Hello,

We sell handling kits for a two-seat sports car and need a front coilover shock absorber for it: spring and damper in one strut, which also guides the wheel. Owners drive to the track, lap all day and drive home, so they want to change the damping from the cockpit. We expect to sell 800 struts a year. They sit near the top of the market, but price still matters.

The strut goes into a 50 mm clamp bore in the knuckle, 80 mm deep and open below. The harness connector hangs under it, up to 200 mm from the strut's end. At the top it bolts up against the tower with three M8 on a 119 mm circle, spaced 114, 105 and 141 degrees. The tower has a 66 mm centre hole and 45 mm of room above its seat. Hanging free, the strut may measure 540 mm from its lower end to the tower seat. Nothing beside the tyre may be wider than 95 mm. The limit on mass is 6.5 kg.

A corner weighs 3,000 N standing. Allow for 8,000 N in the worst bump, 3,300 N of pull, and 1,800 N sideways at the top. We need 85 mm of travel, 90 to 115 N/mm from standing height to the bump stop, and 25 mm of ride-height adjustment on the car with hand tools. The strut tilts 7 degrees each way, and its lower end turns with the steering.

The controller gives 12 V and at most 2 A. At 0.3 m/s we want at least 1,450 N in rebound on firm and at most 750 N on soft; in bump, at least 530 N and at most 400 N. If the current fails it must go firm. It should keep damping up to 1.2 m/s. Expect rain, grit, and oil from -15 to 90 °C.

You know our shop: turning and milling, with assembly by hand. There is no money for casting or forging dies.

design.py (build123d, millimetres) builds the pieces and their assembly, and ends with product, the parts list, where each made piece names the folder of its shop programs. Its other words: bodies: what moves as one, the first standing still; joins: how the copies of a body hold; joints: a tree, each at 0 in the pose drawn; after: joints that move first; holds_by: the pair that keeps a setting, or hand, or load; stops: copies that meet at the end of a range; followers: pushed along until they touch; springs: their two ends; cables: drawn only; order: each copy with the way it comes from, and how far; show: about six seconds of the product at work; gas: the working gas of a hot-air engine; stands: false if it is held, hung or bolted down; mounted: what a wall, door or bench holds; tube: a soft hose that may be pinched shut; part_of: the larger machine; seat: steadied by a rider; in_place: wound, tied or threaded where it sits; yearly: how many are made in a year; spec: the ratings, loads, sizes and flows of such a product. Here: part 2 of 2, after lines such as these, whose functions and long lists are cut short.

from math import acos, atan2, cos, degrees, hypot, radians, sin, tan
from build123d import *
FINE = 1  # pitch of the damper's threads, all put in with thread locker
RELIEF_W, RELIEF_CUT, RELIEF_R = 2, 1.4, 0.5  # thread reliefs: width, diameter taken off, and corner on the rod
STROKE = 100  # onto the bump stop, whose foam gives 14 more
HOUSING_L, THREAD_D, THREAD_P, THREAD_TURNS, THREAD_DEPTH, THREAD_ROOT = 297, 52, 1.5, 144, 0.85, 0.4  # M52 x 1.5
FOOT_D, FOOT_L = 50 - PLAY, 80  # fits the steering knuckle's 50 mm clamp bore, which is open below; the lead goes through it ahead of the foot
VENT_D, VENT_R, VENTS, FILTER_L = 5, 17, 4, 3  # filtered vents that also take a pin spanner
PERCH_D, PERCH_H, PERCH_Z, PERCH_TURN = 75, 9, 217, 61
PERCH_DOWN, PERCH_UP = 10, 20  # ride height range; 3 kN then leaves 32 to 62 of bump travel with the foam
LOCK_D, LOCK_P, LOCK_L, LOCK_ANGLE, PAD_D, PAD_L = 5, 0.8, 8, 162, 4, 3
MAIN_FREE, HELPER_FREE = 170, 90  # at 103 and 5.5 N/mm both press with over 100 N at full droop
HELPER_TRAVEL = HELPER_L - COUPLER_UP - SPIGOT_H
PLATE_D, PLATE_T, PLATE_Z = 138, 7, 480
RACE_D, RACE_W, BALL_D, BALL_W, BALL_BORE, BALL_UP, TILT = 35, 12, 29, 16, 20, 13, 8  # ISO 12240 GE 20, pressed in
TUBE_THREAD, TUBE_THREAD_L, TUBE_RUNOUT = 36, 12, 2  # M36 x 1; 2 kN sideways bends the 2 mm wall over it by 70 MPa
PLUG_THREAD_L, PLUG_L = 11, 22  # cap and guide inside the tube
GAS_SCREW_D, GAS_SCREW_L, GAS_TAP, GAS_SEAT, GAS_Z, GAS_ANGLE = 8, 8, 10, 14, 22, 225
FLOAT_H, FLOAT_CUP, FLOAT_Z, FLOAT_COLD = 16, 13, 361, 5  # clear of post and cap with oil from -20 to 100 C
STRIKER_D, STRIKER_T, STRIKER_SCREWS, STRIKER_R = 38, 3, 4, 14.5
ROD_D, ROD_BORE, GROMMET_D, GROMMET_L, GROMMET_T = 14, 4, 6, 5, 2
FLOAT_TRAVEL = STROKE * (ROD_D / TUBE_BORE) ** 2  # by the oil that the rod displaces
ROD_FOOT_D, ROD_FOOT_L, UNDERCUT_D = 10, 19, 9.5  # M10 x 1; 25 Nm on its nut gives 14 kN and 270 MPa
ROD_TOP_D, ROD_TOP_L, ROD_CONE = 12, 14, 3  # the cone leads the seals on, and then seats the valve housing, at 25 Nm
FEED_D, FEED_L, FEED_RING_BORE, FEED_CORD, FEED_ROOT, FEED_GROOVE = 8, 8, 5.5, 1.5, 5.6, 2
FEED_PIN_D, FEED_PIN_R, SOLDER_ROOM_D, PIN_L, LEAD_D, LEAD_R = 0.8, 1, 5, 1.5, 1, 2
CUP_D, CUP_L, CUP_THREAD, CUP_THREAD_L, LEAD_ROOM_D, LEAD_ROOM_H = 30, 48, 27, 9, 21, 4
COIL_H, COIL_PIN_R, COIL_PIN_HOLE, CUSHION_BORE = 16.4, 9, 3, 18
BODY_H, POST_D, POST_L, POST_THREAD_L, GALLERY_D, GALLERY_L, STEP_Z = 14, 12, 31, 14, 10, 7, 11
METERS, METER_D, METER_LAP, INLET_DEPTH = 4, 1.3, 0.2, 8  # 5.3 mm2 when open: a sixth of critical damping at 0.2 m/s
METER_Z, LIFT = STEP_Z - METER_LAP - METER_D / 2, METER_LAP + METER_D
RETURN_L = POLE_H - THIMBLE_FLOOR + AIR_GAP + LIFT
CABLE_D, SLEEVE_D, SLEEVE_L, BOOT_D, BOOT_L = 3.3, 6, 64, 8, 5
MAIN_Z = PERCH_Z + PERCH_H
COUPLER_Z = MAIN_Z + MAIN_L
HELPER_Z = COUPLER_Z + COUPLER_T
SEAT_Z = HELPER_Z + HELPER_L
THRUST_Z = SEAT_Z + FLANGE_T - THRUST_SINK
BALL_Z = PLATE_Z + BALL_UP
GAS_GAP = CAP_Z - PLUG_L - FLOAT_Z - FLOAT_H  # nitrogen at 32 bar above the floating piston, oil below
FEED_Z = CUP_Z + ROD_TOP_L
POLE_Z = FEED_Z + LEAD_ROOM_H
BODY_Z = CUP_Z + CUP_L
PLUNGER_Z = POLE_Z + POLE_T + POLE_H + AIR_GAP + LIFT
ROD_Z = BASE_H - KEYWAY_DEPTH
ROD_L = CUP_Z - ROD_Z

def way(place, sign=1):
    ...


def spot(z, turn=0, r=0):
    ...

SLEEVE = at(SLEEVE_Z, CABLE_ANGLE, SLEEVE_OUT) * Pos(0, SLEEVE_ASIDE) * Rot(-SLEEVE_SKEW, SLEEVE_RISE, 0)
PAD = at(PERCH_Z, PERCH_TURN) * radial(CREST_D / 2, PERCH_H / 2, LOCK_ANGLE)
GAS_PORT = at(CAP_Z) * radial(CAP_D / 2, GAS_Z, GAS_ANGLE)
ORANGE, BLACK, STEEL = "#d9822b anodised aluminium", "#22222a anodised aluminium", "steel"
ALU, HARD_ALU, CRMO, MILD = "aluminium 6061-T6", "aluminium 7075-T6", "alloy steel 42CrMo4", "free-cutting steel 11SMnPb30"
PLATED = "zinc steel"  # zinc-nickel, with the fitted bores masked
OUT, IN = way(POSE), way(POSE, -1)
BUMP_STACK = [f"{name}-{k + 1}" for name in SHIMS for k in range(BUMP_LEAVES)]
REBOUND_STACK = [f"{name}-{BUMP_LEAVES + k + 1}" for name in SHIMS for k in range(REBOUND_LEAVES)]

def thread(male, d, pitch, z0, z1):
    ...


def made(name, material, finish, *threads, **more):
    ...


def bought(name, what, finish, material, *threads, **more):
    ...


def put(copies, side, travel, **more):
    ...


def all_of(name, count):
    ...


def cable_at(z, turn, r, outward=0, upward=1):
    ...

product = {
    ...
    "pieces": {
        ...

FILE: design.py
        **made("Top cap", CRMO, PLATED, thread(True, TUBE_THREAD, FINE, -PLUG_THREAD_L, 0)),
        **made("Floating piston", ALU, "aluminium"),
        **made("Rod guide", HARD_ALU, "aluminium", thread(True, TUBE_THREAD, FINE, 0, PLUG_THREAD_L)),
        **made("Striker plate", "mild steel S235", "zinc steel"),
        **made("Rod", CRMO, "chrome", thread(True, ROD_TOP_D, FINE, ROD_L + ROD_CONE, ROD_L + ROD_TOP_L), thread(True, ROD_FOOT_D, FINE, -ROD_FOOT_L, -RELIEF_W)),
        **made("Bump stop", "foam", "#d8c48a plastic"),  # microcellular polyurethane

        **made("Rebound stop", "rubber NBR", "black rubber"),
        **made("Valve housing", MILD, STEEL, thread(False, ROD_TOP_D, FINE, ROD_CONE, ROD_TOP_L), thread(False, CUP_THREAD, FINE, CUP_L - CUP_THREAD_L - RELIEF_W, CUP_L)),
        **made("Pole", MILD, STEEL),
        **made("Thimble", "brass C360", "brass"),
        **made("Valve body", MILD, STEEL, thread(True, CUP_THREAD, FINE, -CUP_THREAD_L, 0), thread(True, POST_D, FINE, BODY_H + POST_L - POST_THREAD_L, BODY_H + POST_L)),
        **made("Plunger", MILD, "nickel"),
        **made("Return spring", "spring steel", STEEL),
        **made("Piston", HARD_ALU, "aluminium"),
        **made("Large shim", "spring steel", STEEL, flexible=True),
        **made("Middle shim", "spring steel", STEEL, flexible=True),
        **made("Small shim", "spring steel", STEEL, flexible=True),
        **made("Clamp washer", "spring steel", STEEL),
        "Stud": {"bought": "ISO7380 M8x30", "finish": "zinc steel"}, "Stud washer": {"bought": "ISO7089 M8"}, "Stud nut": {"bought": "ISO7040 M8"},
        "Top nut": {"bought": "ISO10511 M14x1.5"}, "Bottom nut": {"bought": "ISO10511 M10x1"},
        "Piston nut": {"bought": "ISO4032 M12x1"},
        "Lock screw": {"bought": "ISO4026 M5x8", "finish": STEEL, "material": "stainless steel 304"},
        "Striker screw": {"bought": "ISO10642 M3x8", "finish": "zinc steel"},  # zinc-nickel
        "O-ring": {"bought": "ORING 30x2", "material": "rubber FKM"}, "Coil cushion": {"bought": "ORING 18x2", "material": "rubber FKM"},
        "Feed-through seal": {"bought": "ORING 5.5x1.5", "material": "rubber FKM"}, "Thrust seal": {"bought": "ORING 37x2", "material": "rubber NBR"},
        **bought("Helper spring", f"flat-wire helper spring for 60 mm race springs, free length {HELPER_FREE}, 5.5 N/mm", "black paint", "spring steel"),
        **bought("Bearing race", "spherical plain bearing GE 20, PTFE lined, preloaded", STEEL, "bearing steel 100Cr6"),
        **bought("Bearing ball", "spherical plain bearing GE 20, PTFE lined, preloaded", STEEL, "bearing steel 100Cr6"),
        **bought("Circlip", "earless stainless steel spiral circlip for a 35 mm bore, 1.5 thick", STEEL, "spring steel", flexible=True),  # stainless spring steel 1.4310
        **bought("Thrust race", "needle thrust bearing AXK 2035 with two washers", STEEL, "bearing steel 100Cr6"),
        **bought("Thrust needles", "needle thrust bearing AXK 2035 with two washers", STEEL, "bearing steel 100Cr6"),
        **bought("Guide bush", "PTFE-lined wrapped bush 40 x 44 x 30", "bronze", "phosphor bronze"),
        **bought("Rod bush", "PTFE-lined wrapped bush 14 x 16 x 12", "bronze", "phosphor bronze"),
        **bought("Wiper", "steel-cased wiper seal 40 x 47 x 5", "black rubber", "rubber NBR"),
        **bought("Rod seal", "U-cup rod seal 14 x 22 x 5, 160 bar", "black rubber", "rubber FKM"),
        **bought("Rod scraper", "steel-cased wiper seal 14 x 20 x 4", "black rubber", "rubber NBR"),
        **bought("Vent filter", "porous sintered bronze filter plug 5 x 3", "bronze", "sintered bronze"),
        **bought("Piston band", "scarf-cut PTFE piston band 34 x 32 x 6", "brown plastic", "PTFE", flexible=True),
        **bought("Gas pellet", "self-sealing needle pellet 7 x 5", "black rubber", "rubber NBR"),
        **bought("Gas screw", "hollow pellet screw M8 x 1", "brass", "brass C360", thread(True, GAS_SCREW_D, FINE, 0, -GAS_SCREW_L)),
        **bought("Coil", "potted solenoid coil 12 V, 4 ohm, 1.8 A peak", "copper", "copper", grams=40),  # the car's controller pulses and fuses it
        **bought("Feed-through", "two-pin glass-sealed plug-in feed-through 8 x 12, 200 bar", STEEL, "stainless steel 304"),
        **bought("Grommet", "cable grommet for a 6 mm hole", "black rubber", "rubber NBR"),
        **bought("Shrink sleeve", "adhesive-lined shrink sleeve", "#34323c plastic", "PVC"),
        **bought("Plug", "sealed two-pin plug 12 V 5 A", "black plastic", "PA6"),
        **bought("Tie", "plastic-coated twist tie, for shipping only: taken off before fitting", "white plastic", "PVC", flexible=True),
    },

    "bodies": {
        "mount": ["Top plate-1"],
        "tube": ["Bearing ball-1", "Upper spacer-1", "Top nut-1", "Lower spacer-1", "Thrust race-1", "Top cap-1", "Gas pellet-1", "Gas screw-1", "Damper tube-1", "O-ring-1", "O-ring-3",
                 "Rod guide-1", "Rod bush-1", "Rod seal-1", "Striker plate-1", "Rod scraper-1", *all_of("Striker screw", STRIKER_SCREWS)],
        "seat": ["Upper seat-1", "Thrust needles-1", "Thrust seal-1", "Helper spring-1"],
        "float": ["Floating piston-1", "O-ring-2"],
        "housing": ["Housing-1", "Collar-1", "Base-1", *all_of("Vent filter", VENTS), *all_of("Guide bush", 2), "Bush spacer-1", "Wiper-1", "Rod-1", "Bottom nut-1", "Bump stop-1", "Rebound stop-1",
                    "Valve housing-1", "Feed-through-1", "Feed-through seal-1", "Pole-1", "Coil-1", "Coil cushion-1", "Thimble-1", "Return spring-1", "Valve body-1",
                    "Piston-1", "Piston band-1", "Piston nut-1", *BUMP_STACK, *REBOUND_STACK, *all_of("Clamp washer", 2),
                    "Grommet-1", "Shrink sleeve-1", "Plug-1", "Tie-1"],
        "plunger": ["Plunger-1"],
        "perch": ["Perch-1", "Main spring-1"],
        "lock": ["Lock screw-1", "Lock pad-1"],
        "coupler": ["Coupler-1"],
    },

    "joins": [["Guide bush-1", "Housing-1", "press"], ["Guide bush-2", "Housing-1", "press"], ["Wiper-1", "Housing-1", "press"], ["Rod bush-1", "Rod guide-1", "press"],
              ["Bearing race-1", "Top plate-1", "press"], ["Rod scraper-1", "Striker plate-1", "press"], ["Pole-1", "Valve housing-1", "press"],
              *[[copy, "Base-1", "press"] for copy in all_of("Vent filter", VENTS)],
              ["Feed-through-1", "Pole-1", "glue"], ["Grommet-1", "Rod-1", "press"], ["Bump stop-1", "Rod-1", "press"], ["Rebound stop-1", "Rod-1", "press"],
              ["Shrink sleeve-1", "Plug-1", "glue"], ["Tie-1", "Housing-1", "tie"], ["Tie-1", "Shrink sleeve-1", "tie"]],
    "joints": [
        {"name": "swivel", "type": "ball", "on": "mount", "moves": "tube", "at": spot(BALL_Z), "axis": OUT, "range": [-TILT, TILT],
         "holds_by": ["Bearing ball-1", "Bearing race-1"]},  # the tight liner keeps the plate square until the car moves it
        {"name": "steer", "type": "hinge", "on": "tube", "moves": "seat", "at": spot(THRUST_Z), "axis": OUT},
        {"name": "stroke", "type": "slide", "on": "seat", "moves": "housing", "at": spot(HOUSING_L), "axis": OUT, "range": [0, STROKE]},
        {"name": "gas", "type": "slide", "on": "tube", "moves": "float", "at": spot(FLOAT_Z), "axis": OUT, "range": [-FLOAT_COLD, GAS_GAP], "holds_by": "load"},
        {"name": "valve", "type": "slide", "on": "housing", "moves": "plunger", "at": spot(BODY_Z), "axis": IN, "range": [0, LIFT]},
        # the thread runs on both ways; this is the working range, in which the springs stay seated and clear of solid
        {"name": "height", "type": "screw", "on": "housing", "moves": "perch", "at": spot(PERCH_Z), "axis": OUT, "pitch": THREAD_P,
         "range": [-360 * PERCH_DOWN / THREAD_P, 360 * PERCH_UP / THREAD_P], "after": {"lock": 180}, "holds_by": ["Lock pad-1", "Housing-1"]},
        {"name": "lock", "type": "screw", "on": "perch", "moves": "lock", "at": list(PAD.position), "axis": way(PAD), "pitch": LOCK_P, "range": [0, 360]},
        {"name": "coupler", "type": "slide", "on": "perch", "moves": "coupler", "at": spot(COUPLER_Z), "axis": OUT, "range": [HELPER_TRAVEL - STROKE, 0]},
    ],
    # the coupler floats between the springs: the main one yields 3 while the helper closes
    "followers": [{"joint": "coupler", "between": ["Coupler-1", "Upper seat-1"], "toward": 1}],
    "stops": [{"joint": "gas", "at": GAS_GAP, "between": ["Floating piston-1", "Top cap-1"]},
              {"joint": "stroke", "at": 0, "between": ["Rod guide-1", "Rebound stop-1"]}, {"joint": "stroke", "at": STROKE, "between": ["Striker plate-1", "Bump stop-1"]},
              {"joint": "valve", "at": 0, "between": ["Plunger-1", "Valve body-1"]}, {"joint": "valve", "at": LIFT, "between": ["Plunger-1", "Thimble-1"]}],
    "springs": [{"copy": "Main spring-1", "from": ["perch", spot(MAIN_Z)], "to": ["coupler", spot(COUPLER_Z)]},
                {"copy": "Helper spring-1", "from": ["coupler", spot(HELPER_Z)], "to": ["seat", spot(SEAT_Z)]},
                {"copy": "Return spring-1", "from": ["housing", spot(PLUNGER_Z - RETURN_L)], "to": ["plunger", spot(PLUNGER_Z)]}],
    "cables": [  # as shipped; on the car no part of the lead lies beside the foot
        {"d": CABLE_D, "finish": "black rubber", "through": [
            cable_at(FEED_Z - FEED_L - PIN_L, 0, 0, 0, -1), cable_at(ROD_Z - ROD_FOOT_L - GROMMET_T, 0, 0, 0, -1), cable_at(-10, 28, 15, 1, 0), cable_at(8, 26, 28.5), cable_at(FOOT_L, 33, 32),
            ["housing", list(SLEEVE.position), way(SLEEVE)], ["housing", list((SLEEVE * Pos(0, 0, SLEEVE_L)).position), way(SLEEVE)]]},
        *[{"d": LEAD_D, "finish": colour, "through": [cable_at(POLE_Z - PIN_L, turn, r, 1, 0) for r in (FEED_D / 2 + PIN_L, COIL_PIN_R)]}
          for turn, colour in ((0, "red plastic"), (180, "black plastic"))]],
    "order": [
        {"put": ["Housing-1"]}, put("Guide bush-1", OUT, 150), put("Bush spacer-1", OUT, 120), put("Guide bush-2", OUT, 40), put("Wiper-1", OUT, 10),
        {"group": "base", "steps": [{"put": ["Base-1"]}, put(all_of("Vent filter", VENTS), OUT, 6)]},
        put("@base", IN, 25), put("Collar-1", IN, 95), put("Perch-1", OUT, 85), put("Lock pad-1", way(PAD), 15), put("Lock screw-1", way(PAD), 15),
        {"group": "guide", "steps": [{"put": ["Rod guide-1"]}, put("Rod bush-1", OUT, 15), put("Rod seal-1", IN, 12), put("Striker plate-1", IN, 10), put("Rod scraper-1", IN, 8),
                                     put(all_of("Striker screw", STRIKER_SCREWS), IN, 12), put("O-ring-1", OUT, 10)]},
        {"group": "piston", "steps": [{"put": ["Piston-1"]}, put("Piston band-1", OUT, 15)]},
        # the magnet is wired and potted on the bench, cable and all, and then pressed straight home as one plug
        {"group": "magnet", "steps": [{"put": ["Pole-1"]}, put("Coil-1", OUT, 20), put("Feed-through-1", IN, 10), put("Feed-through seal-1", IN, 10)]},
        {"group": "rod", "steps": [
            {"put": ["Rod-1"]}, put("@guide", OUT, 50), put("Rebound stop-1", OUT, 22), put("Valve housing-1", OUT, 18), put("@magnet", OUT, 48), put("Thimble-1", OUT, 30),
            put("Coil cushion-1", OUT, 15), put("Return spring-1", OUT, 35), put("Plunger-1", OUT, 25), put("Valve body-1", OUT, 25),
            *[put(copy, OUT, 40) for copy in ("Clamp washer-1", *reversed(BUMP_STACK), "@piston", *REBOUND_STACK, "Clamp washer-2")],
            put("Piston nut-1", OUT, 15)]},
        {"group": "float", "steps": [{"put": ["Floating piston-1"]}, put("O-ring-2", OUT, 12)]},
        {"group": "cap", "steps": [{"put": ["Top cap-1"]}, put("O-ring-3", IN, 10), put("Gas pellet-1", way(GAS_PORT), 18), put("Gas screw-1", way(GAS_PORT), 12)]},
        # the tube is filled with oil and bled before the guide is screwed in, then charged; oil and gas are not drawn
        {"group": "damper", "steps": [{"put": ["Damper tube-1"]}, put("@float", OUT, 75), put("@cap", OUT, 25), put("@rod", IN, 130), put("Bump stop-1", IN, 60)]},
        put("@damper", OUT, 300), put("Bottom nut-1", IN, 20), put("Grommet-1", IN, 10),
        put("Main spring-1", OUT, 300), put("Coupler-1", OUT, 140), put("Helper spring-1", OUT, 130), put("Upper seat-1", OUT, 65),
        put(["Thrust needles-1", "Thrust race-1"], OUT, 57), put("Thrust seal-1", OUT, 55), put("Lower spacer-1", OUT, 64),
        {"group": "mount", "steps": [{"put": ["Top plate-1"]}, put(["Bearing race-1", "Bearing ball-1"], IN, 22), put("Circlip-1", IN, 8),
                                     put(all_of("Stud washer", 3), IN, 10), put(all_of("Stud", 3), IN, 32), put(all_of("Stud nut", 3), OUT, 25)]},
        put("@mount", OUT, 55), put("Upper spacer-1", OUT, 35), put("Top nut-1", OUT, 25),
        {"group": "lead", "steps": [{"put": ["Plug-1"]}, put("Shrink sleeve-1", way(SLEEVE, -1), 10)]},
        put("@lead", list(SLEEVE.x_axis.direction), 20), {"put": ["Tie-1"], "in_place": "tied"}],
    "show": [{"move": {"stroke": STROKE, "gas": FLOAT_TRAVEL}, "seconds": 1.3}, {"move": {"stroke": 0, "gas": 0}, "seconds": 1.1},
             {"move": {"valve": LIFT, "stroke": 0.7 * STROKE, "gas": 0.7 * FLOAT_TRAVEL, "steer": 30}, "seconds": 0.7},
             {"move": {"valve": 0, "stroke": 0, "gas": 0, "steer": 0}, "seconds": 0.7},
             {"move": {"lock": 180}, "seconds": 0.3}, {"move": {"height": 1440}, "seconds": 1.8}, {"move": {"lock": 0}, "seconds": 0.3}],
    "spec": {"size": [None, PLATE_D, PLATE_D], "grams": 5700, "volts": 12, "watts": 13, "mates": [["Stud-1", "M8"]],
             "loads": [{"on": "Perch-1", "newtons": 9000, "way": IN, "at": spot(MAIN_Z)}, {"on": "Piston-1", "newtons": 3700, "way": OUT}, {"in": "Damper tube-1", "bar": 100}],
             "work": [{"drive": "valve", "by": "motor", "rated": 11.4, "out": "valve", "travel": LIFT}],
             "flows": [{"of": "oil", "bar": 100, "in": spot(BODY_Z + METER_Z, 0, CUP_D / 2 - 2), "out": spot(BODY_Z + BODY_H + POST_L - 2),
                        "open": {"valve": LIFT}, "shut": {"valve": 0}, "bore": METER_D}]},
}
